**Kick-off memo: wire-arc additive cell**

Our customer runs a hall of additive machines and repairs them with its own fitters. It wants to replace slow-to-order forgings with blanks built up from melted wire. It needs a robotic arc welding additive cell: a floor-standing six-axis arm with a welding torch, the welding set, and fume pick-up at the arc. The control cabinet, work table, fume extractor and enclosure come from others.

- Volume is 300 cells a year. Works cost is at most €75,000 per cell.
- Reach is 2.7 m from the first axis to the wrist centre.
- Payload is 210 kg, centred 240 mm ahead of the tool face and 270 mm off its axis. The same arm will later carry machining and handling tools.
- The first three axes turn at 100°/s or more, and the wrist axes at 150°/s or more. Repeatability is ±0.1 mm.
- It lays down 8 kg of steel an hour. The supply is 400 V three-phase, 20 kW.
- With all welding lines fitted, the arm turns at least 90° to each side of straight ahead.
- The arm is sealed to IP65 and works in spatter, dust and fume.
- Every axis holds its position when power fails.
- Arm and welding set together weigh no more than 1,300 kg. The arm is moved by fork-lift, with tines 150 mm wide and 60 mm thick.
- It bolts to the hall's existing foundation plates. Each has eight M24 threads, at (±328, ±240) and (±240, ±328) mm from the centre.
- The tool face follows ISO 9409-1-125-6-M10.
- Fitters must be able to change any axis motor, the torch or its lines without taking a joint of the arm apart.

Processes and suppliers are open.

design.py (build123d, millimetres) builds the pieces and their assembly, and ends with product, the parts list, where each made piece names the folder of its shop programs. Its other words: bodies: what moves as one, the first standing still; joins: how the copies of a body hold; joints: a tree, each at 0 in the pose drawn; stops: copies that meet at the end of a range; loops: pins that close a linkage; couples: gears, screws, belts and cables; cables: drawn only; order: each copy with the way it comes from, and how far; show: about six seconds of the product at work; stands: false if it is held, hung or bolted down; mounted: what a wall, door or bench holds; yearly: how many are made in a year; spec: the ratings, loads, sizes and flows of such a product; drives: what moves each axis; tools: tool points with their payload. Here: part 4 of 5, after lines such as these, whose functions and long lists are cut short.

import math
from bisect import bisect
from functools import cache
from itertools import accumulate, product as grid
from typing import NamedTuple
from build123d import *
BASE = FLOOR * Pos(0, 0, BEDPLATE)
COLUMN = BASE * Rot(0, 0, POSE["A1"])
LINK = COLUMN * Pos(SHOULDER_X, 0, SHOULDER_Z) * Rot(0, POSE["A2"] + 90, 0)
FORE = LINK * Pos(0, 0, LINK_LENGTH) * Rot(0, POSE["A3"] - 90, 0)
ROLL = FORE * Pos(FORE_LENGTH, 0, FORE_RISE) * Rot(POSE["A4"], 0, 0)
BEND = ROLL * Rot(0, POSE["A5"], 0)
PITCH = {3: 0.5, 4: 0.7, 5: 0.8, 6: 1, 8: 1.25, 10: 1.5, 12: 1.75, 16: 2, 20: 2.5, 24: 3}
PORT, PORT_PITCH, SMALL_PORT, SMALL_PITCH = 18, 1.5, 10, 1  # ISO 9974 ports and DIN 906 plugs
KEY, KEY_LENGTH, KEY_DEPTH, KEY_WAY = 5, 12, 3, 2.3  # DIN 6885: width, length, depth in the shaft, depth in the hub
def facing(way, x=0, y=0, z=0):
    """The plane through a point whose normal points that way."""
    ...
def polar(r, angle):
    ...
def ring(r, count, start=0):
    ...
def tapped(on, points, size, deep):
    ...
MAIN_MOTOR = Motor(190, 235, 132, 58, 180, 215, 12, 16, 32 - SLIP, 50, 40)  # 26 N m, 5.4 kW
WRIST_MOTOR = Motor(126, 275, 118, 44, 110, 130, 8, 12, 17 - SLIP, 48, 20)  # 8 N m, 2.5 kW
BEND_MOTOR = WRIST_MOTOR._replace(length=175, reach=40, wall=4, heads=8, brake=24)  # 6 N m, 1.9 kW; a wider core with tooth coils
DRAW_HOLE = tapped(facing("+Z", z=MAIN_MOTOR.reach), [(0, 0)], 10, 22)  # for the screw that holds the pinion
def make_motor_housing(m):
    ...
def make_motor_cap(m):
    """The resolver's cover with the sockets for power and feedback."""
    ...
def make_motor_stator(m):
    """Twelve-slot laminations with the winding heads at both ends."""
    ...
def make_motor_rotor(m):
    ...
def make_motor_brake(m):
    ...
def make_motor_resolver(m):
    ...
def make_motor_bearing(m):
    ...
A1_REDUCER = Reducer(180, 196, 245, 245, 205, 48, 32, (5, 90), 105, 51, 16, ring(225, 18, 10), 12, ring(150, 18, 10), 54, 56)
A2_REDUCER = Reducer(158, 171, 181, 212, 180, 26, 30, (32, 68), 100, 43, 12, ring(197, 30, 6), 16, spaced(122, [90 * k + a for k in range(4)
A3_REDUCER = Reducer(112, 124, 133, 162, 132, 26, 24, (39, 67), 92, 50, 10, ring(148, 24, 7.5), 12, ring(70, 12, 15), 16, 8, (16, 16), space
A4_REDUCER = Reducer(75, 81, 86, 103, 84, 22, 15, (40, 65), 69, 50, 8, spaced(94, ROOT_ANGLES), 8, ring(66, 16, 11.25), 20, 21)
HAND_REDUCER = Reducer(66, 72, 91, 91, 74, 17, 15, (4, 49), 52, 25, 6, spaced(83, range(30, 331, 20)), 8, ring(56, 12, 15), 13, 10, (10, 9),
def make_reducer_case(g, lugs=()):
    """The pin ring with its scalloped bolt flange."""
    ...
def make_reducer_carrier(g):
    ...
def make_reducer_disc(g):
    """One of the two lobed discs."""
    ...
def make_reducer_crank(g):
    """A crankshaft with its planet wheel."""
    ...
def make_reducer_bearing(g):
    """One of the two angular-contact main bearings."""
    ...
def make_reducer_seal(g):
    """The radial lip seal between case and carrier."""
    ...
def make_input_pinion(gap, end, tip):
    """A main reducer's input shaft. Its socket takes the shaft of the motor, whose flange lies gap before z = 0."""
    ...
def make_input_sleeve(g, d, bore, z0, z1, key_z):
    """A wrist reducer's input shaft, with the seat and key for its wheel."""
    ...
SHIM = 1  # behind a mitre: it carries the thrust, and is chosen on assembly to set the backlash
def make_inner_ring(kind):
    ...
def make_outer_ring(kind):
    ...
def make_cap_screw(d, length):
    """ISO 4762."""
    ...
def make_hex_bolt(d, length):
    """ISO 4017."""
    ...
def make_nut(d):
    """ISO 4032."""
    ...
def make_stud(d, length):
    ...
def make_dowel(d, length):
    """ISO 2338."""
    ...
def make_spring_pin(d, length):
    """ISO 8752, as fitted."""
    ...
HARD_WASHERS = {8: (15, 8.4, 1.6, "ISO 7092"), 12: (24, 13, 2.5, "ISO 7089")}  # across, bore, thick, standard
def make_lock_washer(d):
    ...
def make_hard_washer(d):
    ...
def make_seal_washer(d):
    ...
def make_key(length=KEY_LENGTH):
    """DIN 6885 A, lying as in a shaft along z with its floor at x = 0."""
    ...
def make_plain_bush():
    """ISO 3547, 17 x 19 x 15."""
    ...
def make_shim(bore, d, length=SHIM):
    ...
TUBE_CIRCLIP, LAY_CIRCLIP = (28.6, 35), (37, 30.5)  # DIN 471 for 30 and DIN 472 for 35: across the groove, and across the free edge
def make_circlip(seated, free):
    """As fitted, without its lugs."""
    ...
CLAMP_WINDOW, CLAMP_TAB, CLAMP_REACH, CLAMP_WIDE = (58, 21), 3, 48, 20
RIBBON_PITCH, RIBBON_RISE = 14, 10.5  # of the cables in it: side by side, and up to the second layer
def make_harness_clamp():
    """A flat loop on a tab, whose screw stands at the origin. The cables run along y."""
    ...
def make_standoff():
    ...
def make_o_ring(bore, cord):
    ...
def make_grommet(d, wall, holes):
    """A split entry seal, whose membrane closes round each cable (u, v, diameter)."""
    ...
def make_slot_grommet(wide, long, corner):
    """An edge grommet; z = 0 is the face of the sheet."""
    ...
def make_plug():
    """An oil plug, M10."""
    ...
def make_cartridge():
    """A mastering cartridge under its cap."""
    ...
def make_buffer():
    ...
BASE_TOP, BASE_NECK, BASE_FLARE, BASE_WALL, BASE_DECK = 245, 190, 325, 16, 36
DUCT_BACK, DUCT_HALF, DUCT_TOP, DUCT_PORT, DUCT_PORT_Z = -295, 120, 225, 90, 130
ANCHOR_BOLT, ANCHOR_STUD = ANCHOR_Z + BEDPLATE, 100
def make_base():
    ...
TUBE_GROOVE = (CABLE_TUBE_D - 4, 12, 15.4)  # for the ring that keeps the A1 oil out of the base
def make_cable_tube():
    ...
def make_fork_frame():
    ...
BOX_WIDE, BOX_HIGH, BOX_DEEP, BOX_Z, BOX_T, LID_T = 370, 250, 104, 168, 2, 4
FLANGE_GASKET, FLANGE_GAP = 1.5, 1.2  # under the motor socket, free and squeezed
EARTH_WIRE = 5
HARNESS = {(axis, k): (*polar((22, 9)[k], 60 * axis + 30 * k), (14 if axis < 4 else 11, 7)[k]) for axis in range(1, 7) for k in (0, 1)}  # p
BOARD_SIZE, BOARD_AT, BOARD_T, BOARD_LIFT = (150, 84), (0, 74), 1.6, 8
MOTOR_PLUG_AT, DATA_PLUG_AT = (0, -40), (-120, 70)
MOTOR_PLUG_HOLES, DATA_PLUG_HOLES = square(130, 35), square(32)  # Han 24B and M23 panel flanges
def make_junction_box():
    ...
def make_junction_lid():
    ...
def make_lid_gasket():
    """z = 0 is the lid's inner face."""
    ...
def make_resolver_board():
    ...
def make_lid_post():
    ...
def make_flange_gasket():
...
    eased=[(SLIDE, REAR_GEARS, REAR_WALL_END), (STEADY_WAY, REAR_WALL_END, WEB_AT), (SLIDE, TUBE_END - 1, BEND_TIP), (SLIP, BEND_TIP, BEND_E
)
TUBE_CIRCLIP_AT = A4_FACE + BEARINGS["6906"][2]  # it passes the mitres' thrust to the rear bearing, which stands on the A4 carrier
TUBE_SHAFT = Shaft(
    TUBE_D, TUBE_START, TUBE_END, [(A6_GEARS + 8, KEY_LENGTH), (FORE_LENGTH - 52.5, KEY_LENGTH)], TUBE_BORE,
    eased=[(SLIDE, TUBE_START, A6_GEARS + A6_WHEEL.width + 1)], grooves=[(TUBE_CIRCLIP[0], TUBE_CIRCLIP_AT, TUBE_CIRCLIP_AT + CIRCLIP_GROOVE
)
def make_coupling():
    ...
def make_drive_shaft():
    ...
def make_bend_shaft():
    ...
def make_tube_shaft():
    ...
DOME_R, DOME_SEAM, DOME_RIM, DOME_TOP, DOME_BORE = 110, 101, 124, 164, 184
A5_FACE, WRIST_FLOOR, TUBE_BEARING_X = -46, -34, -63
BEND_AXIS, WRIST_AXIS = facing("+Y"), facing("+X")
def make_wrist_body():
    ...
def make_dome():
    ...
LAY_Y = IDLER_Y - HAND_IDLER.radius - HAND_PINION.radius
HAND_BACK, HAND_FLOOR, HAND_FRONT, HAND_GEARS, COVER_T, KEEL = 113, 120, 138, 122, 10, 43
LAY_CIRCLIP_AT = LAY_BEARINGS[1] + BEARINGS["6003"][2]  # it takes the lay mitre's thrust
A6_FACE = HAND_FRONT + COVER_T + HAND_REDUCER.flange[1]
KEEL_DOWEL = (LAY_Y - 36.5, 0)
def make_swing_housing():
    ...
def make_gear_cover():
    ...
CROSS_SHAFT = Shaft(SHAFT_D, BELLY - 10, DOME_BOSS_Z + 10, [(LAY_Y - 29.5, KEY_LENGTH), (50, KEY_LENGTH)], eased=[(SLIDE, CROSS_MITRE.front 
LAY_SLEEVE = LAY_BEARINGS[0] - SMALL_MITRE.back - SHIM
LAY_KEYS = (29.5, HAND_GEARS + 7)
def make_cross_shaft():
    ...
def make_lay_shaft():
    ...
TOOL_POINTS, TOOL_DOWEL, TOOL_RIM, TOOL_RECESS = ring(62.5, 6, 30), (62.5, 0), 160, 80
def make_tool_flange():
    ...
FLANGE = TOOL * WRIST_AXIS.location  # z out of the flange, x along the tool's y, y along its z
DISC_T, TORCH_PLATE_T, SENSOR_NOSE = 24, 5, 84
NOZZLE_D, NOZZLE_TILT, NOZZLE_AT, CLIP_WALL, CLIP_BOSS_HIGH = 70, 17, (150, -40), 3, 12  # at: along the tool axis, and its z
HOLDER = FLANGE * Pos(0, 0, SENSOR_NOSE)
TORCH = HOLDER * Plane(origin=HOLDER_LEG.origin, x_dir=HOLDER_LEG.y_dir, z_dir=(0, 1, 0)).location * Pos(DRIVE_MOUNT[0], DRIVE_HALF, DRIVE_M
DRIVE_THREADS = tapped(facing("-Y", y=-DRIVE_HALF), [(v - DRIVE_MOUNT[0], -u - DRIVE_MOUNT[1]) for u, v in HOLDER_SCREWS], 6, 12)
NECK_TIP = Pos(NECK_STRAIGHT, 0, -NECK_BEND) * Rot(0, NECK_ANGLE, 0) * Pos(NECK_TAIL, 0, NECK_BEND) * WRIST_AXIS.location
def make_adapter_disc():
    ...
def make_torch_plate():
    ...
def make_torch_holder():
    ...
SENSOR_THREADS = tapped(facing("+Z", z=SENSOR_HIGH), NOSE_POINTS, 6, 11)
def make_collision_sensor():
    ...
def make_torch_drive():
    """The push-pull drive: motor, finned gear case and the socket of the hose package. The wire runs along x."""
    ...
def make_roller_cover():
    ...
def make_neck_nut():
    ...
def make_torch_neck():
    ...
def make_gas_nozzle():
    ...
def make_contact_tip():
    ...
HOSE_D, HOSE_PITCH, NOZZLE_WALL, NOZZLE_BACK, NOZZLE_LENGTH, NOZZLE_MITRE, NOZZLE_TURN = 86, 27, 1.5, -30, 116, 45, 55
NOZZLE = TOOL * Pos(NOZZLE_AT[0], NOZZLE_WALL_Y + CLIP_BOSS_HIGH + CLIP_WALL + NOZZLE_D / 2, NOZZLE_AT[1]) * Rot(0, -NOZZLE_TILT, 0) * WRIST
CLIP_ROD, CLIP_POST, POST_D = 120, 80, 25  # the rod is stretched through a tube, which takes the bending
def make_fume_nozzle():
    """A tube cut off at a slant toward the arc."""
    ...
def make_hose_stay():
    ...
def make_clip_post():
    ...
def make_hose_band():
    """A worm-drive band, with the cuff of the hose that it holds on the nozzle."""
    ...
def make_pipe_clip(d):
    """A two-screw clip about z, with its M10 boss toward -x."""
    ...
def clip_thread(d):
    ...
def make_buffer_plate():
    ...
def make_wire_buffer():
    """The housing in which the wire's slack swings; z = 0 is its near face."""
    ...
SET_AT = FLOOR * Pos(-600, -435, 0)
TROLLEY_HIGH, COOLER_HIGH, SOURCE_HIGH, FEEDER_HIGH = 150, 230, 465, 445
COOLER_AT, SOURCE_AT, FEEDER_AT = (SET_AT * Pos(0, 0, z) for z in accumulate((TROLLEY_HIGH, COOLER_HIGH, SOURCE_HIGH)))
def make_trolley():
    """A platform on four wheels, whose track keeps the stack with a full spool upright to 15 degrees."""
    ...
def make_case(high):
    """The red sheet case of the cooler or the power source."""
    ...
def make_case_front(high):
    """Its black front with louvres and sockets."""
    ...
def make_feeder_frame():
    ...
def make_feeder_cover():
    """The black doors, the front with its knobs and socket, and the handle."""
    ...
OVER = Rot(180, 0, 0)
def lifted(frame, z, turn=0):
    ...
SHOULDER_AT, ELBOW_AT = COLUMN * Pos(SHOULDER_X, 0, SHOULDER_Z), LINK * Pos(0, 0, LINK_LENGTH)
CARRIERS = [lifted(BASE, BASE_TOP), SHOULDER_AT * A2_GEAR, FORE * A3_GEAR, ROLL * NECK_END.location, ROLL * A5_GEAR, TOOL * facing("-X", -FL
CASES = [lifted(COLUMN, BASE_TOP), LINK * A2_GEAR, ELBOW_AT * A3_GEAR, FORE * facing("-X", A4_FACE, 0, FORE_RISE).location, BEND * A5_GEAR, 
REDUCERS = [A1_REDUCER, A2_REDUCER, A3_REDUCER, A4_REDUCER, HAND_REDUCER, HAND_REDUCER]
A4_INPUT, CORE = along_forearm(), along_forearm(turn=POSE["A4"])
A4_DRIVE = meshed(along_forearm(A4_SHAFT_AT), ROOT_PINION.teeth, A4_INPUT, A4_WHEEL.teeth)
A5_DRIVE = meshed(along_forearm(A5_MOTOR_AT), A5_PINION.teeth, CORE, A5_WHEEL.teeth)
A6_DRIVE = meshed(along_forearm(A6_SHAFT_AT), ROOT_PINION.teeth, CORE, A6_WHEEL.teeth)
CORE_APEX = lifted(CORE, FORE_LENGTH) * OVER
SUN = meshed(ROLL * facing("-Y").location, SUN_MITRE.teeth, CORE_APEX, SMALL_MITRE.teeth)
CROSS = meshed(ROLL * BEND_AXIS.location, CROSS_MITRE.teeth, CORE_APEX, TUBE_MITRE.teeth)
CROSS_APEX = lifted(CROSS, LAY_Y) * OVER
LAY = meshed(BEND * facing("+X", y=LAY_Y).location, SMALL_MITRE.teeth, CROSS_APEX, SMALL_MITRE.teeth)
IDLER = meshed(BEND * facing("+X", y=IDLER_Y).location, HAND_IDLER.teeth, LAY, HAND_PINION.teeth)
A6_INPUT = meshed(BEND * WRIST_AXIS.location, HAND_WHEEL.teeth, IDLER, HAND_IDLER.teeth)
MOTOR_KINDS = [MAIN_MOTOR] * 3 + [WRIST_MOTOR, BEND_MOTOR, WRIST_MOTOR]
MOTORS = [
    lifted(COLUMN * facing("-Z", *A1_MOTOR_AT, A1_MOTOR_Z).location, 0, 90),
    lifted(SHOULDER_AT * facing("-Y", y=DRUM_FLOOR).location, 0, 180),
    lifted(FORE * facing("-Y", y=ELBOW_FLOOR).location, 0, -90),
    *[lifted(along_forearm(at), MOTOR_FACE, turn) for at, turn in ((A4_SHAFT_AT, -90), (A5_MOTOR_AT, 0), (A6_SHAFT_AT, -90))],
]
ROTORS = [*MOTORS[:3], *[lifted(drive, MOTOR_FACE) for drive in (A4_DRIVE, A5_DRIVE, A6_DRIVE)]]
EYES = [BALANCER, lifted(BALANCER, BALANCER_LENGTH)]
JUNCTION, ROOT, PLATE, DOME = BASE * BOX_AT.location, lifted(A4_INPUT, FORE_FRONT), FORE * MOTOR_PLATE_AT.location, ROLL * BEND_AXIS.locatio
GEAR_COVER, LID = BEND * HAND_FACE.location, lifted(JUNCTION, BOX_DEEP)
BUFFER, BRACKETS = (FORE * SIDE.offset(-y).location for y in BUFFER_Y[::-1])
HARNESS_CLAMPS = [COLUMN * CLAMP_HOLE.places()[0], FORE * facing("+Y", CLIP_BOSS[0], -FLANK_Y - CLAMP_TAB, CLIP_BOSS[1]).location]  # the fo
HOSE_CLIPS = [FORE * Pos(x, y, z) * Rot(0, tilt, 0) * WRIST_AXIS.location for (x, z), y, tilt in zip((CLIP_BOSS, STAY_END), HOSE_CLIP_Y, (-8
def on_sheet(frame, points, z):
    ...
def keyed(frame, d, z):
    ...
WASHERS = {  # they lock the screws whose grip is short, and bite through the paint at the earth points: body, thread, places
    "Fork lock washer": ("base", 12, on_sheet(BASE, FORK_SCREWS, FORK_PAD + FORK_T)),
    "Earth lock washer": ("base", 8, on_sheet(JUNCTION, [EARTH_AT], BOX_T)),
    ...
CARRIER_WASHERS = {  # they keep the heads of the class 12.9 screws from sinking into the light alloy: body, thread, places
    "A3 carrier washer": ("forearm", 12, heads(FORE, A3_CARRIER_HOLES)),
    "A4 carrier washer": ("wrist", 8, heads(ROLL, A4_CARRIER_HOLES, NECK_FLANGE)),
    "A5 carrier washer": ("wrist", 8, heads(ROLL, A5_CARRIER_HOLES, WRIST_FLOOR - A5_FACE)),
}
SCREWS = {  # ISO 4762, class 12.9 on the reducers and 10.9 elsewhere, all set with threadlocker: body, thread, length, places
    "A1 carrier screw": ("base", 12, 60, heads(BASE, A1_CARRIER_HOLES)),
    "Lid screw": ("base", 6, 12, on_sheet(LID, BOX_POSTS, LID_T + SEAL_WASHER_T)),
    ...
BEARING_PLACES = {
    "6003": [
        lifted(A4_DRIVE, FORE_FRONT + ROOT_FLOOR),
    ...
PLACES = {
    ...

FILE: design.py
    "Key": [
        *[keyed(drive, SHAFT_D, DRIVE_SHAFT.keys[0][0]) for drive in (A4_DRIVE, A6_DRIVE)],
        *[keyed(frame, shaft.d, z) for frame, shaft in ((CORE, BEND_SHAFT), (CORE, TUBE_SHAFT), (CROSS, CROSS_SHAFT)) for z, _ in shaft.keys],
        *[keyed(LAY, SHAFT_D, z) for z in LAY_KEYS],
    ],
    "Shim": [lifted(CORE_APEX, SMALL_MITRE.back), lifted(CROSS_APEX, SMALL_MITRE.back), lifted(CROSS, CROSS_MITRE.back), lifted(LAY, SMALL_MITRE.back)],
    "Small mitre": [CORE_APEX, CROSS_APEX, LAY],
    "Hose clip": HOSE_CLIPS,
    "Harness clamp": HARNESS_CLAMPS,
}
MOTOR_SIZES = {"Main": (0, 1, 2), "Wrist": (3, 5), "Bend": (4,)}
REDUCER_SIZES = {"A1": (0,), "A2": (1,), "A3": (2,), "A4": (3,), "Hand": (4, 5)}


def motor_parts(k):
    front, _, _, back = MOTOR_KINDS[k].stations
    return {**{part: [MOTORS[k]] for part in ("housing", "cap", "stator", "brake", "resolver")}, "rotor": [ROTORS[k]], "bearing": [lifted(MOTORS[k], z) for z in (front + 6, back + 2)]}


def reducer_parts(k):
    g, (disc, rear, end) = REDUCERS[k], REDUCERS[k].layers
    return {
        "case": [CASES[k]],
        "bearing": [lifted(CASES[k], z) for z in (g.plate - min(g.plate - 8, end - rear), rear)],
        "seal": [CASES[k]],
        "carrier": [CARRIERS[k]],
        "disc": [lifted(CARRIERS[k], g.plate + 0.5 + i * (disc + 0.5)) for i in (0, 1)],
        "crank": on_sheet(CARRIERS[k], ring(g.orbit, 3), 0),
    }


UNITS = {}  # the copies of each part of each motor and reducer
for kind, sizes, parts in (("motor", MOTOR_SIZES, motor_parts), ("reducer", REDUCER_SIZES, reducer_parts)):
    for size, axes in sizes.items():
        for k in axes:
            for part, places in parts(k).items():
                there = PLACES.setdefault(name := f"{size} {kind} {part}", [])
                UNITS.setdefault((kind, k + 1), {})[part] = [f"{name}-{len(there) + i + 1}" for i in range(len(places))]
                there += places


def placed(name, piece):
    return [at * piece for at in PLACES[name]]


def screws(name):
    return placed(name, make_cap_screw(*SCREWS[name][1:3]))


def washers(name):
    return placed(name, make_lock_washer(WASHERS[name][1]))


if __name__ == "__main__":
    assembly = Compound(children=[
        BASE * make_base(),  # Base-1
        lifted(BASE, BASE_TOP - BASE_DECK) * make_cable_tube(),  # Cable tube-1
        *placed("Fork frame", make_fork_frame()),  # Fork frame
        *placed("Fork bolt", make_hex_bolt(12, 25)),  # Fork bolt
        *placed("Anchor stud", make_stud(24, ANCHOR_STUD)),  # Anchor stud
        *placed("Anchor nut", make_nut(24)),  # Anchor nut
        *placed("Anchor bolt", make_hex_bolt(24, ANCHOR_BOLT)),  # Anchor bolt
        JUNCTION * make_junction_box(),  # Junction box-1
        JUNCTION * Pos(0, DUCT_PORT_Z - BOX_Z) * make_grommet(DUCT_PORT, BOX_T, [*HARNESS.values(), (0, 0, EARTH_WIRE)]),  # Grommet-1
        lifted(BASE, BASE_TOP - BASE_DECK + sum(TUBE_GROOVE[1:]) / 2) * make_o_ring(76, 2.5),  # Tube ring-1
        LID * make_lid_gasket(),  # Lid gasket-1
        *placed("Earth nut", make_nut(8)),  # Earth nut
        LID * make_junction_lid(),  # Junction lid-1
        *placed("Lid post", make_lid_post()),  # Lid post
        *placed("Standoff", make_standoff()),  # Standoff
        JUNCTION * Pos(*BOARD_AT, BOARD_LIFT) * make_resolver_board(),  # Resolver board-1
        LID * Pos(*MOTOR_PLUG_AT, LID_T) * make_flange_gasket(),  # Flange gasket-1
        LID * Pos(*MOTOR_PLUG_AT, LID_T + FLANGE_GAP) * make_connector(MOTOR_PLUG_HOLES, (118, 42), 84),  # Motor socket-1
        LID * Pos(*DATA_PLUG_AT, LID_T) * make_connector(DATA_PLUG_HOLES, (26, 26), 50),  # Data socket-1
        COLUMN * make_column(),  # Column-1
        lifted(COLUMN, SEAL_Z - SEAL[1]) * make_shaft_seal(),  # Shaft seal-1
        COLUMN * Pos(*COLUMN_BOX_AT, SHELF_Z) * make_column_box(),  # Valve box-1
        COLUMN * BOX_BRACKET_AT.location * make_box_bracket(),  # Box bracket-1
        *placed("Stop buffer", make_buffer()),  # Stop buffer
        *placed("Mastering cartridge", make_cartridge()),  # Mastering cartridge
        *placed("Oil plug", make_plug()),  # Oil plug
        LINK * make_link_arm(),  # Link arm-1
        *placed("Link cover", make_link_cover()),  # Link cover
        *placed("Slot grommet", make_slot_grommet(*WINDOW_SLOT)),  # Slot grommet
        *placed("Pivot pin", make_pivot_pin()),  # Pivot pin
        *placed("Pin washer", make_pin_washer()),  # Pin washer
        *placed("Eye ball", make_eye_ball()),  # Eye ball
        *placed("Eye race", make_eye_race()),  # Eye race
        BALANCER * make_balancer_head(),  # Balancer head-1
        lifted(BALANCER, HEAD_HALF) * make_barrel(),  # Barrel-1
        lifted(BALANCER, BARREL_END) * make_gland(),  # Gland-1
        lifted(BALANCER, BARREL_END - 6) * make_o_ring(58, 3),  # Gland ring-1
        lifted(BALANCER, BARREL_END + GLAND_LAND[0] - 6) * make_rod_seal(),  # Rod seal-1
        lifted(BALANCER, BARREL_END + GLAND_LAND[1]) * make_wiper(),  # Wiper-1
        lifted(BALANCER, PISTON_AT + PISTON_SINK - BONDED_SEAL) * make_bonded_seal(),  # Bonded seal-1
        lifted(BALANCER, PISTON_AT) * make_piston(),  # Piston-1
        lifted(BALANCER, PISTON_AT + PISTON_GROOVE[1]) * make_piston_ring(),  # Piston ring-1
        lifted(BALANCER, PISTON_AT + PISTON_LENGTH) * make_piston_rod(),  # Piston rod-1
        EYES[1] * make_rod_end(),  # Rod end-1
        *placed("Tie rod", make_stud(10, TIE_ROD)),  # Tie rod
        *placed("Tie nut", make_nut(10)),  # Tie nut
        *placed("Accumulator", make_accumulator()),  # Accumulator
        *placed("Hose nipple", make_hose_nipple()),  # Hose nipple
        BALANCER * GAUGE_SEAT.location * make_gauge(),  # Gauge-1
        BALANCER * FILL_PORT.location * make_fill_valve(),  # Fill valve-1
        FORE * make_forearm(),  # Forearm-1
        *placed("Elbow dowel", make_spring_pin(16, 32)),  # Elbow dowel
        *placed("Wrist dowel", make_spring_pin(10, 16)),  # Wrist dowel
        PLATE * make_motor_plate(),  # Motor plate-1
        ROOT * make_root_housing(),  # Root housing-1
        *placed("Root dowel", make_dowel(8, 20)),  # Root dowel
        *placed("Plate dowel", make_dowel(8, 20)),  # Plate dowel
        *placed("Clocking pin", make_spring_pin(8, 20)),  # Clocking pin
        *placed("Drive shaft", make_drive_shaft()),  # Drive shaft
        *placed("Coupling", make_coupling()),  # Coupling
        *placed("Root pinion", make_root_pinion()),  # Root pinion
        *placed("Long key", make_key(DRIVE_SHAFT.keys[1][1])),  # Long key
        *placed("Key", make_key()),  # Key
        lifted(A4_INPUT, A4_GEARS) * make_a4_wheel(),  # A4 wheel-1
        lifted(A5_DRIVE, REAR_GEARS) * make_a5_pinion(),  # A5 pinion-1
        lifted(CORE, REAR_GEARS) * make_a5_wheel(),  # A5 wheel-1
        lifted(CORE, A6_GEARS) * make_a6_wheel(),  # A6 wheel-1
        CORE * make_bend_shaft(),  # Bend shaft-1
        CORE * make_tube_shaft(),  # Tube shaft-1
        lifted(CORE, TUBE_SHAFT.start) * make_plain_bush(),  # Plain bush-1
        lifted(CORE, TUBE_CIRCLIP_AT) * make_circlip(*TUBE_CIRCLIP),  # Tube circlip-1
        *placed("Shim", make_shim(SHAFT_D, 21)),  # Shim
        lifted(CORE_APEX, TUBE_MITRE.back) * make_shim(TUBE_D, 35),  # Tube shim-1
        ROLL * make_wrist_body(),  # Wrist body-1
        DOME * make_dome(),  # Dome-1
        lifted(DOME, DOME_SEAM - 5) * make_o_ring(181, 2),  # Dome ring-1
        CORE_APEX * make_mitre(TUBE_MITRE),  # Tube mitre-1
        CROSS * make_mitre(CROSS_MITRE),  # Cross mitre-1
        SUN * make_mitre(SUN_MITRE),  # Sun mitre-1
        *placed("Small mitre", make_mitre(SMALL_MITRE)),  # Small mitre
        CROSS * make_cross_shaft(),  # Cross shaft-1
        BEND * make_swing_housing(),  # Swing housing-1
        LAY * make_lay_shaft(),  # Lay shaft-1
        lifted(LAY, SMALL_MITRE.back + SHIM) * make_shim(SHAFT_D, 21, LAY_SLEEVE),  # Lay sleeve-1
        lifted(BEND * facing("+X", y=LAY_Y).location, LAY_CIRCLIP_AT) * make_circlip(*LAY_CIRCLIP),  # Lay circlip-1
        lifted(LAY, HAND_GEARS) * make_hand_pinion(),  # Hand pinion-1
        lifted(IDLER, HAND_GEARS) * make_hand_idler(),  # Hand idler-1
        lifted(A6_INPUT, HAND_GEARS) * make_hand_wheel(),  # Hand wheel-1
        lifted(IDLER, HAND_FLOOR - 16) * make_dowel(12, 40),  # Idler pin-1
        GEAR_COVER * make_gear_cover(),  # Gear cover-1
        GEAR_COVER * Pos(*KEEL_DOWEL, -8) * make_spring_pin(6, 18),  # Keel dowel-1
        FLANGE * make_tool_flange(),  # Tool flange-1
        *placed("Bearing 6003 inner", make_inner_ring("6003")),  # Bearing 6003 inner
        *placed("Bearing 6003 outer", make_outer_ring("6003")),  # Bearing 6003 outer
        *placed("Bearing 6903 inner", make_inner_ring("6903")),  # Bearing 6903 inner
        *placed("Bearing 6903 outer", make_outer_ring("6903")),  # Bearing 6903 outer
        *placed("Bearing 6906 inner", make_inner_ring("6906")),  # Bearing 6906 inner
        *placed("Bearing 6906 outer", make_outer_ring("6906")),  # Bearing 6906 outer
        *placed("Bearing 6201 inner", make_inner_ring("6201")),  # Bearing 6201 inner
        *placed("Bearing 6201 outer", make_outer_ring("6201")),  # Bearing 6201 outer
        *placed("Main motor housing", make_motor_housing(MAIN_MOTOR)),  # Main motor housing
        *placed("Main motor cap", make_motor_cap(MAIN_MOTOR)),  # Main motor cap
        *placed("Main motor stator", make_motor_stator(MAIN_MOTOR)),  # Main motor stator
        *placed("Main motor rotor", make_motor_rotor(MAIN_MOTOR)),  # Main motor rotor
        *placed("Main motor brake", make_motor_brake(MAIN_MOTOR)),  # Main motor brake

        *placed("Main motor resolver", make_motor_resolver(MAIN_MOTOR)),  # Main motor resolver
        *placed("Main motor bearing", make_motor_bearing(MAIN_MOTOR)),  # Main motor bearing
        *placed("Wrist motor housing", make_motor_housing(WRIST_MOTOR)),  # Wrist motor housing
        *placed("Wrist motor cap", make_motor_cap(WRIST_MOTOR)),  # Wrist motor cap
        *placed("Wrist motor stator", make_motor_stator(WRIST_MOTOR)),  # Wrist motor stator
        *placed("Wrist motor rotor", make_motor_rotor(WRIST_MOTOR)),  # Wrist motor rotor
        *placed("Wrist motor brake", make_motor_brake(WRIST_MOTOR)),  # Wrist motor brake
        *placed("Wrist motor resolver", make_motor_resolver(WRIST_MOTOR)),  # Wrist motor resolver
        *placed("Wrist motor bearing", make_motor_bearing(WRIST_MOTOR)),  # Wrist motor bearing
        *placed("Bend motor housing", make_motor_housing(BEND_MOTOR)),  # Bend motor housing
        *placed("Bend motor cap", make_motor_cap(BEND_MOTOR)),  # Bend motor cap
        *placed("Bend motor stator", make_motor_stator(BEND_MOTOR)),  # Bend motor stator
        *placed("Bend motor rotor", make_motor_rotor(BEND_MOTOR)),  # Bend motor rotor
        *placed("Bend motor brake", make_motor_brake(BEND_MOTOR)),  # Bend motor brake
        *placed("Bend motor resolver", make_motor_resolver(BEND_MOTOR)),  # Bend motor resolver
        *placed("Bend motor bearing", make_motor_bearing(BEND_MOTOR)),  # Bend motor bearing
        *placed("A1 reducer case", make_reducer_case(A1_REDUCER, [make_stop_lug()])),  # A1 reducer case
        *placed("A1 reducer carrier", make_reducer_carrier(A1_REDUCER)),  # A1 reducer carrier
        *placed("A1 reducer disc", make_reducer_disc(A1_REDUCER)),  # A1 reducer disc
        *placed("A1 reducer crank", make_reducer_crank(A1_REDUCER)),  # A1 reducer crank
        *placed("A1 reducer bearing", make_reducer_bearing(A1_REDUCER)),  # A1 reducer bearing
        *placed("A1 reducer seal", make_reducer_seal(A1_REDUCER)),  # A1 reducer seal
        *placed("A2 reducer case", make_reducer_case(A2_REDUCER)),  # A2 reducer case
        *placed("A2 reducer carrier", make_reducer_carrier(A2_REDUCER)),  # A2 reducer carrier
        *placed("A2 reducer disc", make_reducer_disc(A2_REDUCER)),  # A2 reducer disc
        *placed("A2 reducer crank", make_reducer_crank(A2_REDUCER)),  # A2 reducer crank
        *placed("A2 reducer bearing", make_reducer_bearing(A2_REDUCER)),  # A2 reducer bearing
        *placed("A2 reducer seal", make_reducer_seal(A2_REDUCER)),  # A2 reducer seal
        *placed("A3 reducer case", make_reducer_case(A3_REDUCER)),  # A3 reducer case
        *placed("A3 reducer carrier", make_reducer_carrier(A3_REDUCER)),  # A3 reducer carrier
        *placed("A3 reducer disc", make_reducer_disc(A3_REDUCER)),  # A3 reducer disc
        *placed("A3 reducer crank", make_reducer_crank(A3_REDUCER)),  # A3 reducer crank
        *placed("A3 reducer bearing", make_reducer_bearing(A3_REDUCER)),  # A3 reducer bearing
        *placed("A3 reducer seal", make_reducer_seal(A3_REDUCER)),  # A3 reducer seal
        *placed("A4 reducer case", make_reducer_case(A4_REDUCER)),  # A4 reducer case
        *placed("A4 reducer carrier", make_reducer_carrier(A4_REDUCER)),  # A4 reducer carrier
        *placed("A4 reducer disc", make_reducer_disc(A4_REDUCER)),  # A4 reducer disc
        *placed("A4 reducer crank", make_reducer_crank(A4_REDUCER)),  # A4 reducer crank
        *placed("A4 reducer bearing", make_reducer_bearing(A4_REDUCER)),  # A4 reducer bearing
        *placed("A4 reducer seal", make_reducer_seal(A4_REDUCER)),  # A4 reducer seal
        *placed("Hand reducer case", make_reducer_case(HAND_REDUCER)),  # Hand reducer case
        *placed("Hand reducer carrier", make_reducer_carrier(HAND_REDUCER)),  # Hand reducer carrier
        *placed("Hand reducer disc", make_reducer_disc(HAND_REDUCER)),  # Hand reducer disc
        *placed("Hand reducer crank", make_reducer_crank(HAND_REDUCER)),  # Hand reducer crank
        *placed("Hand reducer bearing", make_reducer_bearing(HAND_REDUCER)),  # Hand reducer bearing
        *placed("Hand reducer seal", make_reducer_seal(HAND_REDUCER)),  # Hand reducer seal
        CASES[0] * make_centre_gear(),  # A1 centre gear-1
        ROTORS[0] * make_input_pinion(0, A1_MOTOR_Z - BASE_TOP - A1_REDUCER.length - 5, 24.7),  # A1 input-1
        lifted(ROTORS[1], DRUM_FLOOR - DRUM_FACE) * make_input_pinion(DRUM_FLOOR - DRUM_FACE, A2_REDUCER.length - 2, A2_REDUCER.sun),  # A2 input-1
        lifted(ROTORS[2], ELBOW_FLOOR - ELBOW_FACE) * make_input_pinion(ELBOW_FLOOR - ELBOW_FACE, A3_REDUCER.length - 2, A3_REDUCER.sun),  # A3 input-1
        lifted(A4_INPUT, A4_FACE) * OVER * make_input_sleeve(A4_REDUCER, round(A4_WHEEL.bore), TUBE_D + 2, 2, A4_FACE - A4_GEARS, A4_FACE - A4_GEARS - 8),  # A4 input-1
        lifted(SUN, -A5_FACE) * make_input_sleeve(HAND_REDUCER, round(SUN_MITRE.bore), SHAFT_D + 2, A5_FACE + SUN_MITRE.front, HAND_REDUCER.length - 2, A5_FACE + 29.5),  # A5 input-1
        lifted(A6_INPUT, A6_FACE) * OVER * make_input_sleeve(HAND_REDUCER, SHAFT_D, 0, 2, A6_FACE - HAND_GEARS, A6_FACE - HAND_GEARS - 7),  # A6 input-1
        FLANGE * Pos(*TOOL_DOWEL, -10) * make_dowel(10, 20),  # Tool dowel-1
        FLANGE * make_adapter_disc(),  # Adapter disc-1
        lifted(FLANGE, DISC_T) * make_torch_plate(),  # Torch plate-1
        lifted(FLANGE, DISC_T + TORCH_PLATE_T) * make_collision_sensor(),  # Collision sensor-1
        HOLDER * make_torch_holder(),  # Torch holder-1
        TORCH * make_torch_drive(),  # Torch drive-1
        TORCH * make_roller_cover(),  # Roller cover-1
        TORCH * make_neck_nut(),  # Neck nut-1
        TORCH * make_torch_neck(),  # Torch neck-1
        TORCH * NECK_TIP * make_gas_nozzle(),  # Gas nozzle-1
        TORCH * NECK_TIP * make_contact_tip(),  # Contact tip-1
        lifted(NOZZLE, 0, NOZZLE_TURN) * make_fume_nozzle(),  # Fume nozzle-1
        NOZZLE * make_pipe_clip(NOZZLE_D),  # Nozzle clip-1
        lifted(NOZZLE, NOZZLE_BACK + 8) * make_hose_band(),  # Hose band-1
        *placed("Harness clamp", make_harness_clamp()),  # Harness clamp
        *placed("Hose clip", make_pipe_clip(HOSE_D)),  # Hose clip
        FORE * facing("+Y", CLIP_BOSS[0], FLANK_Y + CLIP_ROD - 20, CLIP_BOSS[1]).location * make_stud(10, CLIP_ROD),  # Clip rod-1
        FORE * facing("+Y", CLIP_BOSS[0], FLANK_Y, CLIP_BOSS[1]).location * make_clip_post(),  # Clip post-1
        FORE * facing("+Y", CLIP_BOSS[0], FLANK_Y + CLIP_POST, CLIP_BOSS[1]).location * make_nut(10),  # Rod nut-1
        BRACKETS * make_hose_stay(),  # Hose stay-1
        BRACKETS * make_buffer_plate(),  # Buffer plate-1
        BUFFER * make_wire_buffer(),  # Wire buffer-1
        SET_AT * make_trolley(),  # Trolley-1
        COOLER_AT * make_case(COOLER_HIGH),  # Cooler case-1
        COOLER_AT * make_case_front(COOLER_HIGH),  # Cooler front-1
        SOURCE_AT * make_case(SOURCE_HIGH),  # Source case-1
        SOURCE_AT * make_case_front(SOURCE_HIGH),  # Source front-1
        FEEDER_AT * make_feeder_frame(),  # Feeder frame-1
        FEEDER_AT * make_feeder_cover(),  # Feeder cover-1
        *washers("Fork lock washer"),  # Fork lock washer
        *washers("Earth lock washer"),  # Earth lock washer
        *washers("Lid lock washer"),  # Lid lock washer
        *washers("Bracket lock washer"),  # Bracket lock washer
        *washers("Box lock washer"),  # Box lock washer
        *washers("Cover lock washer"),  # Cover lock washer
        *washers("Link lock washer"),  # Link lock washer
        *washers("Column lock washer"),  # Column lock washer
        *washers("Forearm lock washer"),  # Forearm lock washer
        *washers("Nozzle lock washer"),  # Nozzle lock washer
        *placed("A3 carrier washer", make_hard_washer(12)),  # A3 carrier washer
        *placed("A4 carrier washer", make_hard_washer(8)),  # A4 carrier washer
        *placed("A5 carrier washer", make_hard_washer(8)),  # A5 carrier washer
        *placed("Lid seal washer", make_seal_washer(6)),  # Lid seal washer
        *placed("Earth seal washer", make_seal_washer(8)),  # Earth seal washer
        *screws("A1 carrier screw"),  # A1 carrier screw
        *screws("Lid screw"),  # Lid screw
        *screws("Socket screw"),  # Socket screw
        *screws("Board screw"),  # Board screw
        *screws("Earth screw"),  # Earth screw
        *screws("Lid earth screw"),  # Lid earth screw
        *screws("Link earth screw"),  # Link earth screw
        *screws("A1 case screw"),  # A1 case screw
        *screws("A1 motor screw"),  # A1 motor screw
        *screws("A2 carrier screw"),  # A2 carrier screw
        *screws("A2 motor screw"),  # A2 motor screw
        *screws("A1 draw screw"),  # A1 draw screw
        *screws("A2 draw screw"),  # A2 draw screw
        *screws("A3 draw screw"),  # A3 draw screw
        *screws("Bracket screw"),  # Bracket screw
        *screws("Column clamp screw"),  # Column clamp screw
        *screws("Box screw"),  # Box screw
        *screws("Pivot screw"),  # Pivot screw
        *screws("Piston screw"),  # Piston screw
        *screws("Crank screw"),  # Crank screw
        *screws("A2 case screw"),  # A2 case screw
        *screws("A3 case screw"),  # A3 case screw
        *screws("Cover screw"),  # Cover screw
        *screws("A3 carrier screw"),  # A3 carrier screw
        *screws("A3 motor screw"),  # A3 motor screw
        *screws("A4 case screw"),  # A4 case screw
        *screws("Plate screw"),  # Plate screw
        *screws("Wrist motor screw"),  # Wrist motor screw
        *screws("Bend motor screw"),  # Bend motor screw
        *screws("Stay screw"),  # Stay screw
        *screws("Blanking screw"),  # Blanking screw
        *screws("Buffer screw"),  # Buffer screw
        *screws("Clip screw"),  # Clip screw
        *screws("Forearm clamp screw"),  # Forearm clamp screw
        *screws("A4 carrier screw"),  # A4 carrier screw
        *screws("A5 carrier screw"),  # A5 carrier screw
        *screws("Dome screw"),  # Dome screw
        *screws("A5 case screw"),  # A5 case screw
        *screws("A6 case screw"),  # A6 case screw
        *screws("Keel screw"),  # Keel screw
        *screws("Flange screw"),  # Flange screw
        *screws("Disc screw"),  # Disc screw
        *screws("Sensor screw"),  # Sensor screw
        *screws("Holder screw"),  # Holder screw
        *screws("Torch screw"),  # Torch screw
        *screws("Nozzle screw"),  # Nozzle screw
    ])


# ---------------------------------------------------------------- the product
def every(*names):
    """All copies of the pieces; a name with a number is that copy alone."""
    return [copy for name in names for copy in ([name] if "-" in name else [f"{name}-{k + 1}" for k in range(len(PLACES.get(name, [0])))])]


def unit(kind, axis, *parts):
    return [copy for part, copies in UNITS[kind, axis].items() if part in parts or not parts for copy in copies]


def stators(*axes):
    return [copy for axis in axes for copy in unit("motor", axis, "housing", "cap", "stator", "brake", "resolver", "bearing")]


def rotor(axis):
    return unit("motor", axis, "rotor")


def case(axis):
    return unit("reducer", axis, "case", "bearing", "seal")


def carrier(axis):
    return unit("reducer", axis, "carrier", "disc", "crank")


def reducer(axis):
    return unit("reducer", axis) + (["A1 centre gear-1"] if axis == 1 else [f"A{axis} input-1"] if axis > 3 else [])


def inner(kind, *numbers):
    return [f"Bearing {kind} inner-{k}" for k in numbers]


def outer(kind, *numbers):
    return [f"Bearing {kind} outer-{k}" for k in numbers]


def bearing(kind, *numbers):
    return inner(kind, *numbers) + outer(kind, *numbers)


def xyz(vector):
    return [round(v, 7) + 0 for v in vector]


def hinge(name, on, moves, frame, **words):
    return {"name": name, "type": "hinge", "on": on, "moves": moves, "at": xyz(frame.position), "axis": xyz(Plane(frame).z_dir), **words}


def put(names, frame, travel, way="+Z", **words):
    return {"put": every(*names), "from": xyz(Plane(frame * facing(way).location).z_dir), "travel": travel, **words}


def drive_in(name, more=5):
    return put([name], PLACES[name][0], SCREWS[name][2] + more)


def fit_key(name, number, travel=8):
    return put([f"{name}-{number}"], PLACES[name][number - 1], travel, "+X")


def group(name, first, *steps):
    return {"group": name, "steps": [{"put": every(*first)}, *steps]}


def at_group(name, frame, travel, way="+Z"):
    return {**put([], frame, travel, way), "put": ["@" + name]}


def one_by_one(name, travel):
    return [put([copy], at, travel) for copy, at in zip(every(name), PLACES[name])]


def mount_motor(axis, travel):
    """A main motor gets its pinion on the bench."""
    return [group(f"A{axis} motor", unit("motor", axis), put([f"A{axis} input"], MOTORS[axis - 1], 50), drive_in(f"A{axis} draw screw", 110)), at_group(f"A{axis} motor", MOTORS[axis - 1], travel, "-Z"), drive_in(f"A{axis} motor screw")]


def made(folder, material, finish):
    return {"folder": folder, "material": material, "finish": finish}


def bought(name, finish="steel", material="steel C45", **words):
    return {"bought": name, "finish": finish, **({} if "grams" in words else {"material": material}), **words}


def male(d, length, pitch=0):
    return [{"male": True, "d": d, "pitch": pitch or PITCH[d], "from": [0, 0, 0], "to": [0, 0, -length]}]


def threads(*patterns):
    return [thread for holes in patterns for thread in holes.threads()]


ORANGE, BLACK, RED = "#f8600e paint", "#17181a paint", "#c8202c paint"
IRON, CAST_ALLOY, ALLOY, MILD, SHEET = "ductile iron", "aluminium A356", "aluminium 6061-T6", "mild steel S235", "steel DC01"
SHAFT_STEEL, GEAR_STEEL, CARBON, STAINLESS = "alloy steel 42CrMo4", "case-hardening steel 16MnCr5", "steel C45", "stainless steel 304"
MADE = {
    (IRON, BLACK): ["Base"],
    (IRON, ORANGE): ["Column", "Link arm", "Swing housing"],
    (CAST_ALLOY, ORANGE): ["Forearm", "Wrist body", "Dome"],
    (ALLOY, ORANGE): ["Motor plate", "Root housing", "Gear cover"],
    (ALLOY, "black anodised aluminium"): ["Adapter disc"],
    (MILD, "zinc steel"): ["Fork frame", "Box bracket", "Torch plate", "Torch holder", "Hose stay", "Clip post", "Cable tube"],
    (MILD, BLACK): ["Buffer plate", "Barrel"],
    (SHEET, BLACK): ["Junction box", "Junction lid", "Link cover"],
    (CARBON, BLACK): ["Balancer head", "Gland"],
    (CARBON, "blackened steel"): ["Tool flange", "Coupling"],
    (IRON, "steel"): ["Piston"],
    (SHAFT_STEEL, "chrome"): ["Piston rod"],
    (SHAFT_STEEL, "steel"): ["Pivot pin", "Drive shaft", "Bend shaft", "Tube shaft", "Cross shaft", "Lay shaft"],
    (GEAR_STEEL, "steel"): ["Root pinion", "A4 wheel", "A5 pinion", "A5 wheel", "A6 wheel", "Hand pinion", "Hand idler", "Hand wheel"],
    (STAINLESS, "stainless steel"): ["Fume nozzle"],
    ("FR4", "green plastic"): ["Resolver board"],
}
MOTOR_NAMES = {"Main": "servo motor 400 V 5.4 kW 26 N m, to 5500 rpm, with brake and resolver", "Wrist": "servo motor 400 V 2.5 kW 8 N m, to 7000 rpm, with brake and resolver", "Bend": "servo motor 400 V 1.9 kW 6 N m, to 7000 rpm, with brake and resolver"}
RATIOS = [257, 267, 252, 64, 147, 23]  # A5 and A6 have one size of reducer, ordered with different first stages; the two are drawn alike
# The flanges of reducers and motors, the gear cover and the motor plate are laid in liquid sealant, which isn't drawn
REDUCER_NAMES = {"A1": "hollow cycloidal reducer 6900 N m", "A2": "cycloidal reducer 7000 N m", "A3": "cycloidal reducer 5000 N m", "A4": "hollow cycloidal reducer 1700 N m", "Hand": "cycloidal wrist reducer 1600 N m"}
TORCH_NAME, FEEDER_NAME = "push-pull welding torch 500 A, water-cooled", "wire feeder 55 V"
SOURCE_NAME, COOLER_NAME, EYE_NAME = "welding power source 400 V 500 A with overload and thermal cut-outs", "torch cooler 400 V", "spherical plain bearing GE 35"
PAINTED_OVER = ("case screw", "A4 carrier screw", "A4 carrier washer", "Dome screw", "Keel screw", "Plate screw")
PIECES = {
    **{name: made(name.lower().replace(" ", "_"), *kind) for kind, names in MADE.items() for name in names},
    **{name: {"bought": f"ISO4762 M{d}x{length}", **({"finish": ORANGE} if name.endswith(PAINTED_OVER) else {})} for name, (_, d, length, _) in SCREWS.items()},
    **{f"Bearing {kind} {ring}": bought(f"BEARING {kind}", material="bearing steel 100Cr6") for kind in BEARING_PLACES for ring in ("inner", "outer")},
    **{f"{size} motor {part}": bought(name, finish, material) for size, name in MOTOR_NAMES.items() for part, finish, material in (("housing", "#26282b paint", ALLOY), ("cap", "#303336 paint", ALLOY), ("stator", "copper", "electrical steel M270-35A"), ("rotor", "steel", CARBON), ("brake", "blackened steel", CARBON), ("resolver", "copper", CARBON), ("bearing", "steel", CARBON))},
    **{f"{size} reducer {part}": bought(name) for size, name in REDUCER_NAMES.items() for part in ("disc", "crank", "bearing")},
    **{f"{size} reducer seal": bought(name, "black rubber", "rubber FKM") for size, name in REDUCER_NAMES.items()},
    **{f"{size} reducer case": bought(name, ORANGE) for size, name in REDUCER_NAMES.items()},
    **{f"{size} reducer carrier": bought(name, BLACK if size == "A1" else ORANGE, threads=threads(REDUCERS[REDUCER_SIZES[size][0]].carrier_holes)) for size, name in REDUCER_NAMES.items()},
    **{f"A{k + 1} input": bought(REDUCER_NAMES[size]) for size, axes in REDUCER_SIZES.items() for k in axes},
    "A1 centre gear": bought(REDUCER_NAMES["A1"]),
    **{name: bought(f"mitre gear module {g.module} x {g.teeth} teeth, bore {round(g.bore)} {'P6' if g.bore % 1 else 'H7'}, hardened") for name, g in (("Small mitre", SMALL_MITRE), ("Sun mitre", SUN_MITRE), ("Tube mitre", TUBE_MITRE), ("Cross mitre", CROSS_MITRE))},
    **{name: {"bought": size} for name, size in {
        "Fork bolt": "ISO4017 M12x25", "Anchor bolt": f"ISO4017 M24x{ANCHOR_BOLT}", "Anchor stud": f"ROD M24x{ANCHOR_STUD}", "Anchor nut": "ISO4032 M24", "Tie rod": f"ROD M10x{TIE_ROD}", "Tie nut": "ISO4032 M10", "Clip rod": f"ROD M10x{CLIP_ROD}", "Rod nut": "ISO4032 M10", "Earth nut": "ISO4032 M8", "Standoff": "STANDOFF M3x8",
        "Root dowel": "ISO2338 8x20", "Plate dowel": "ISO2338 8x20", "Idler pin": "ISO2338 12x40", "Tool dowel": "ISO2338 10x20",
        "Gland ring": "ORING 58x3", "Dome ring": "ORING 181x2", "Tube ring": "ORING 76x2.5",
    }.items()},
    "Clocking pin": bought("slotted spring pin ISO 8752 8 x 20", material="spring steel"),
    "Keel dowel": bought("slotted spring pin ISO 8752 6 x 18", material="spring steel"),
    # The pilots centre the carriers; these pins only share the torque with the screws, and give where the holes stray.
    "Elbow dowel": bought("slotted spring pin ISO 8752 16 x 32", material="spring steel"),
    "Wrist dowel": bought("slotted spring pin ISO 8752 10 x 16", material="spring steel"),
    **{name: bought(f"wedge-locking washer pair DIN 25201 M{d}", "zinc steel") for name, (_, d, _) in WASHERS.items()},
    **{name: bought(f"hardened washer {HARD_WASHERS[d][3]} M{d}, 300 HV", ORANGE if name in PAINTED_OVER else "blackened steel") for name, (_, d, _) in CARRIER_WASHERS.items()},
    "Lid seal washer": bought("bonded seal M6", "zinc steel"),
    "Earth seal washer": bought("bonded seal M8", "zinc steel"),
    "Flange gasket": bought("flange gasket for a size 24B housing", "black rubber", "rubber NBR"),
    "Lid post": bought("hexagon spacer M6 x 102, male and female", "zinc steel", threads=[*male(6, 12), *threads(tapped(facing("+Z", z=BOX_DEEP - BOX_T), [(0, 0)], 6, 14))]),
    "Motor socket": bought("heavy-duty connector size 24B, 600 V 40 A, with its plug", "grey paint", grams=900),
    "Data socket": bought("round connector M23, 17 poles, with its plug", "nickel", grams=150),
    "Grommet": bought(f"split multi-cable grommet {DUCT_PORT}", "black rubber", "rubber EPDM"),
    "Slot grommet": bought("oval edge grommet 56 x 100", "black rubber", "rubber EPDM"),
    "Lid gasket": bought("self-adhesive closed-cell foam gasket 10 x 3", "black rubber", "foam EPDM"),
    "Shaft seal": bought("radial shaft seal DIN 3760 80 x 100 x 10", "black rubber", "rubber FKM"),
    "Valve box": bought("gas and air valve box 24 V", BLACK, ALLOY, threads=threads(COLUMN_BOX_THREADS)),
    "Stop buffer": bought("stop buffer 25 x 14 with stud M8", "black plastic", threads=male(8, 12), grams=20),
    "Mastering cartridge": bought("mastering cartridge M10 with cap", ORANGE, threads=male(10, 14)),  # the arm has six, each over a notch; four are drawn, and no notch
    "Oil plug": bought("screw plug DIN 906 M10 x 1", ORANGE, threads=male(SMALL_PORT, 10, SMALL_PITCH)),
    "Pin washer": bought("washer ISO 7094 M12", "zinc steel"),
    "Eye ball": bought(EYE_NAME),
    "Eye race": bought(EYE_NAME),
    "Rod end": bought("rod end housing M24, bore 55", BLACK, threads=[{**male(24, 0)[0], "from": [0, 0, -EYE_REACH], "to": [0, 0, -EYE_REACH - 36]}]),
    "Rod seal": bought("polyurethane rod seal 45 x 53 x 6, 400 bar", "black rubber", "TPU"),
    "Piston ring": bought("polyurethane piston seal 63 x 53 x 7, 400 bar", "black rubber", "TPU"),
    "Wiper": bought("press-in rod wiper 45 x 53 x 7", "black rubber", "rubber NBR"),
    "Bonded seal": bought("bonded seal M16", "zinc steel"),
    "Accumulator": bought("diaphragm accumulator 0.75 l, 250 bar, with sealed stud M18 x 1.5", BLACK, threads=male(PORT, 12, PORT_PITCH)),
    "Gauge": bought("pressure gauge 50 mm, 250 bar, with sealed stud M10 x 1", "stainless steel", threads=male(SMALL_PORT, 11, SMALL_PITCH), grams=120),
    "Fill valve": bought("screw coupling with check valve, 400 bar, with sealed stud M10 x 1", "zinc steel", threads=male(SMALL_PORT, 11, SMALL_PITCH)),
    "Hose nipple": bought("hydraulic swivel elbow DN 10, with sealed stud M18 x 1.5", "zinc steel", threads=male(PORT, 12, PORT_PITCH)),
    "Shim": bought("shim ring 17 x 21 x 1"),
    "Lay sleeve": bought(f"spacer sleeve 17 x 21 x {LAY_SLEEVE}"),
    "Tube circlip": bought("circlip DIN 471 30 x 1.5", "blackened steel", "spring steel", flexible=True),
    "Lay circlip": bought("circlip DIN 472 35 x 1.5", "blackened steel", "spring steel", flexible=True),
    "Harness clamp": bought("lined flat cable clamp 58 x 21, one hole M10", "zinc steel"),
    "Tube shim": bought("shim ring 30 x 35 x 1"),
    "Hose band": bought("worm-drive hose clip 70 to 90 with cuff", "zinc steel"),
    "Key": bought(f"parallel key DIN 6885 A 5 x 5 x {KEY_LENGTH}"),
    "Long key": bought(f"parallel key DIN 6885 A 5 x 5 x {DRIVE_SHAFT.keys[1][1]}"),
    "Plain bush": bought("self-lubricating plain bush ISO 3547 17 x 19 x 15", "bronze", "phosphor bronze"),
    "Collision sensor": bought("magnetic collision sensor 24 V for a welding torch", "#2a2b2d paint", ALLOY, threads=threads(SENSOR_THREADS)),
    "Torch drive": bought(TORCH_NAME, "#4a4e54 plastic", grams=1300, threads=threads(DRIVE_THREADS)),
    "Roller cover": bought(TORCH_NAME, "#4a2a2c plastic", "PC"),
    "Neck nut": bought(TORCH_NAME, "black plastic", "PA6"),
    "Torch neck": bought(TORCH_NAME, "#3c3d40 paint", "copper"),
    "Gas nozzle": bought(TORCH_NAME, "#6b5f4c paint", "copper"),
    "Contact tip": bought(TORCH_NAME, "copper", "copper"),
    "Nozzle clip": bought(f"pipe clip {NOZZLE_D} with boss M10", "zinc steel", threads=clip_thread(NOZZLE_D)),
    "Hose clip": bought(f"pipe clip {HOSE_D} with boss M10", "zinc steel", threads=clip_thread(HOSE_D)),
    "Wire buffer": bought("welding wire buffer with position sensor", "#dc2c3c plastic", "PA6"),
    "Trolley": bought("welding trolley", BLACK, grams=12000),
    "Cooler case": bought(COOLER_NAME, RED, grams=12000),
    "Cooler front": bought(COOLER_NAME, "black plastic", grams=2000),
    "Source case": bought(SOURCE_NAME, "#a82024 paint", grams=32000),
    "Source front": bought(SOURCE_NAME, "black plastic", grams=3500),
    "Feeder frame": bought(FEEDER_NAME, RED, grams=12000),
    "Feeder cover": bought(FEEDER_NAME, "black plastic", grams=4000),
}
for name, holes in (("Forearm", BOSS_HOLES[0]), ("Balancer head", HEAD_HOLES[0]), ("Main motor rotor", DRAW_HOLE)):
    PIECES[name]["threads"] = threads(holes)
MOVING = {
    "column": ["Column", "Shaft seal", "Valve box", "Box bracket", "Stop buffer", "Harness clamp-1", "Mastering cartridge-1", "Pivot pin-1", "Pin washer-1", "Eye ball-1", "Oil plug-6", "Oil plug-7", *case(1), *carrier(2), *stators(1, 2)],
    "link": ["Link arm", "Link cover", "Slot grommet", "Pivot pin-2", "Pin washer-2", "Eye ball-2", *every("Oil plug")[:4], *case(2), *case(3)],
    "balancer": ["Balancer head", "Eye race-1", "Barrel", "Gland", "Gland ring", "Rod seal", "Wiper", "Tie rod", "Tie nut", "Accumulator", "Hose nipple", "Gauge", "Fill valve"],
    "piston": ["Piston", "Piston ring", "Bonded seal", "Piston rod", "Rod end", "Eye race-2"],
    "forearm": ["Forearm", "Motor plate", "Root housing", "Root dowel", "Plate dowel", "Clocking pin", "Elbow dowel", "Mastering cartridge-2", "Harness clamp-2", "Hose clip", "Clip rod", "Clip post", "Rod nut", "Hose stay", "Buffer plate", "Wire buffer", *carrier(3), *case(4), *stators(3, 4, 5, 6), *outer("6003", 1, 2, 3), *outer("6903", 1, 2, 3)],
    "wrist": ["Wrist body", "Dome", "Dome ring", "Oil plug-5", "Wrist dowel", *carrier(4), *carrier(5), *outer("6906", 1, 2), *outer("6003", 4)],
    "swing": ["Swing housing", "Gear cover", "Keel dowel", "Idler pin", "Lay circlip", "Mastering cartridge-3", "Mastering cartridge-4", *case(5), *case(6), *outer("6003", 5, 6, 7), *inner("6201", 1)],
    "tool": ["Tool flange", "Tool dowel", "Adapter disc", "Torch plate", "Collision sensor", "Torch holder", "Torch drive", "Roller cover", "Neck nut", "Torch neck", "Gas nozzle", "Contact tip", "Fume nozzle", "Nozzle clip", "Hose band", *carrier(6)],
    "A1 wheel": ["A1 centre gear"],
    **{f"A{axis} rotor": [f"A{axis} input", *rotor(axis)] for axis in (1, 2, 3)},
    "A4 input": ["A4 input", "A4 wheel"],
    **{f"A{axis} rotor": [f"{name}-{k}" for name in ("Drive shaft", "Coupling", "Root pinion", "Long key", "Key")] + rotor(axis) + inner("6003", k) + inner("6903", k) for axis, k in ((4, 1), (6, 2))},
    "A5 input": ["A5 input", "Sun mitre"],
    "A5 shaft": ["Bend shaft", "A5 wheel", "Small mitre-1", "Key-3", "Key-4", "Shim-1", *inner("6003", 3), *inner("6903", 3, 4)],
    "A5 rotor": ["A5 pinion", *rotor(5)],
    "A6 input": ["A6 input", "Hand wheel"],
    "A6 idler": ["Hand idler", *outer("6201", 1)],
    "A6 lay shaft": ["Lay shaft", "Hand pinion", "Small mitre-3", "Lay sleeve", "Shim-4", "Key-9", "Key-10", *inner("6003", 6, 7)],
    "A6 cross shaft": ["Cross shaft", "Cross mitre", "Small mitre-2", "Key-7", "Key-8", "Shim-2", "Shim-3", *inner("6003", 4, 5)],
    "A6 tube": ["Tube shaft", "Tube mitre", "A6 wheel", "Plain bush", "Tube circlip", "Tube shim", "Key-5", "Key-6", *inner("6906", 1, 2), *outer("6903", 4)],
}
BODIES = {"base": ["Base-1"], **{body: every(*names, *[name for name, screw in (SCREWS | WASHERS | CARRIER_WASHERS).items() if screw[0] == body]) for body, names in MOVING.items()}}
PRESSED = {  # dowels, standoffs, seals and grommets are drawn at the size of their holes, without the oversize that they are sold with
    "Column-1": ["Shaft seal-1", "Pivot pin-1"],
    "Link arm-1": ["Pivot pin-2"],
    **{f"Link cover-{k}": [f"Slot grommet-{k}"] for k in (1, 2)},
    "Junction box-1": every("Standoff", "Grommet"),
    "Balancer head-1": ["Eye race-1"],
    "Rod end-1": ["Eye race-2"],
    "Gland-1": ["Rod seal-1", "Wiper-1"],
    "Piston-1": ["Piston ring-1"],
    "Forearm-1": every("Root dowel", "Plate dowel", "Clocking pin", "Elbow dowel"),
    "Root housing-1": outer("6003", 1, 2),
    "Wrist body-1": [*outer("6906", 1, 2), *every("Wrist dowel")],
    "Tube mitre-1": outer("6903", 4),
    "Dome-1": outer("6003", 4),
    "Swing housing-1": [*outer("6003", 5, 6, 7), "Idler pin-1", "Keel dowel-1"],
    "Tool flange-1": ["Tool dowel-1"],
    **{f"Drive shaft-{k}": [f"Coupling-{k}", f"Root pinion-{k}", *inner("6903", k)] for k in (1, 2)},
    "Bend shaft-1": inner("6903", 3),
    "Tube shaft-1": ["Tube mitre-1", *every("Plain bush"), *inner("6906", 1, 2)],
    "Cross shaft-1": ["Small mitre-2", *inner("6003", 5)],
    "Lay shaft-1": inner("6003", 6, 7),
    "Idler pin-1": inner("6201", 1),
    "Hand idler-1": outer("6201", 1),
    "A4 input-1": ["A4 wheel-1"],
    "A5 input-1": ["Sun mitre-1"],
    "A6 input-1": ["Hand wheel-1"],
}
BONDED = {  # what goes onto a shaft that already stands in bearings slides on with retaining compound, so that nothing is pressed through the balls; the gears are keyed
    "Bend motor rotor-1": ["A5 pinion-1"],
    **{f"Drive shaft-{k}": inner("6003", k) for k in (1, 2)},
    "Bend shaft-1": ["A5 wheel-1", "Small mitre-1", *inner("6003", 3), *inner("6903", 4)],
    "Tube shaft-1": ["A6 wheel-1"],
    "Cross shaft-1": ["Cross mitre-1", *inner("6003", 4)],
    "Lay shaft-1": ["Small mitre-3", "Hand pinion-1"],
}
STACK = ["Trolley-1", "Cooler case-1", "Source case-1", "Feeder frame-1"]
LINKS = ["base", "column", "link", "forearm", "wrist", "swing", "tool"]
AXES = [COLUMN, SHOULDER_AT * BEND_AXIS.location, FORE * BEND_AXIS.location, ROLL * WRIST_AXIS.location, BEND * BEND_AXIS.location, FLANGE]
# N m rated and peak, degrees a second. Rated: motor x ratio x 0.8 at most, and no more than the reducer bears.
# 210 kg at 240 along and 270 off the flange's axis ask 5060 of A2 (with its balancer), 4240 of A3, 1145 of A4 and A5, and 560 of A6.
RATINGS = [(5300, 12000, 120), (5550, 14000, 115), (5000, 10000, 112), (1400, 3400, 179), (1150, 3000, 172), (700, 1600, 220)]


def train(follower, driver, ratio, *between, **words):
    return {"follows": follower, "drive": driver, "ratio": ratio, "between": list(between), **words}


def course(*legs):
    """Stations (body, point) from legs (body, frame, point, point, ...)."""
    return [(body, (frame * Pos(*point)).position) for body, frame, *points in legs for point in points]


def frames(stations, step):
    """Planes square to the smooth line through the stations, each with the body that carries it."""
    line, across, out = Edge.make_spline([point for _, point in stations]), Vector(0.1, 0.2, 1), []
    count = round(line.length / step)
    for k in range(count + 1):
        point, way = line.position_at(k / count), line.tangent_at(k / count)
        across -= way * across.dot(way)
        out.append((min(stations, key=lambda s: (s[1] - point).length)[0], Plane(origin=point, x_dir=across, z_dir=way)))
    return out


def cable(d, finish, *legs):
    stations = course(*legs)
    points = [point for _, point in stations]
    ways = [(b - p).normalized() + (p - a).normalized() for a, p, b in zip([2 * points[0] - points[1], *points], points, [*points[1:], 2 * points[-1] - points[-2]])]
    return {"d": d, "finish": finish, "through": [[body, [round(v, 1) for v in point], [round(v, 3) for v in way.normalized()]] for (body, point), way in zip(stations, ways)]}


def spiral_hose(*legs):
    """The fume hose and the wire helix that keeps it round."""
    planes, r = frames(course(*legs), HOSE_PITCH / 4), HOSE_D / 2 - 3
    stop = lambda body, point, way: [body, [round(v, 1) for v in point], [round(v, 3) for v in way.normalized()]]
    wall = [stop(body, on.origin, on.z_dir) for body, on in planes[::-8]]
    wire = [stop(body, on.from_local_coords((*polar(r, 90 * k), 0)), on.from_local_coords((*polar(2 * math.pi * r, 90 * k + 90), HOSE_PITCH)) - on.origin) for k, (body, on) in enumerate(planes)]
    cuts = [0, *[min(range(len(planes)), key=lambda k: (planes[k][1].origin - clip.position).length) for clip in HOSE_CLIPS], len(planes) + 3]
    return [{"d": HOSE_D - 8, "finish": "#9a9ea0 plastic", "through": [[body, point, [-v for v in way]] for body, point, way in wall]}, *[{"d": 5, "finish": "#c4c6c6 plastic", "through": wire[a + 4 : b - 3]} for a, b in zip(cuts, cuts[1:])]]


def in_clamp(k, across, up, *along):
    """A leg through one of the harness clamps, which holds the power cables side by side and the thin ones over them."""
    return (("column", "forearm")[k], HARNESS_CLAMPS[k], *[(CLAMP_REACH + across, y, CLAMP_TAB + RIBBON_PITCH / 2 + up) for y in along])


def to_shoulder(u, v, across, up):
    """From the cable tube under the balancer, and out in a loop that twists about the shoulder's axis."""
    x, y = CLAMP_HOLE.points[0]
    return [
        ("column", COLUMN, *[((x + CLAMP_REACH + across + v) * f - v, (y + u) * f - u, z + up) for f, z in ((0.1, 478), (0.38, 486), (0.68, 432))]),
        in_clamp(0, across, up, 12, -12, -80),
        ("column", COLUMN, (115 + across, -390 + up, 460 + up), (255 + across, -475 + up, 640)),
    ]
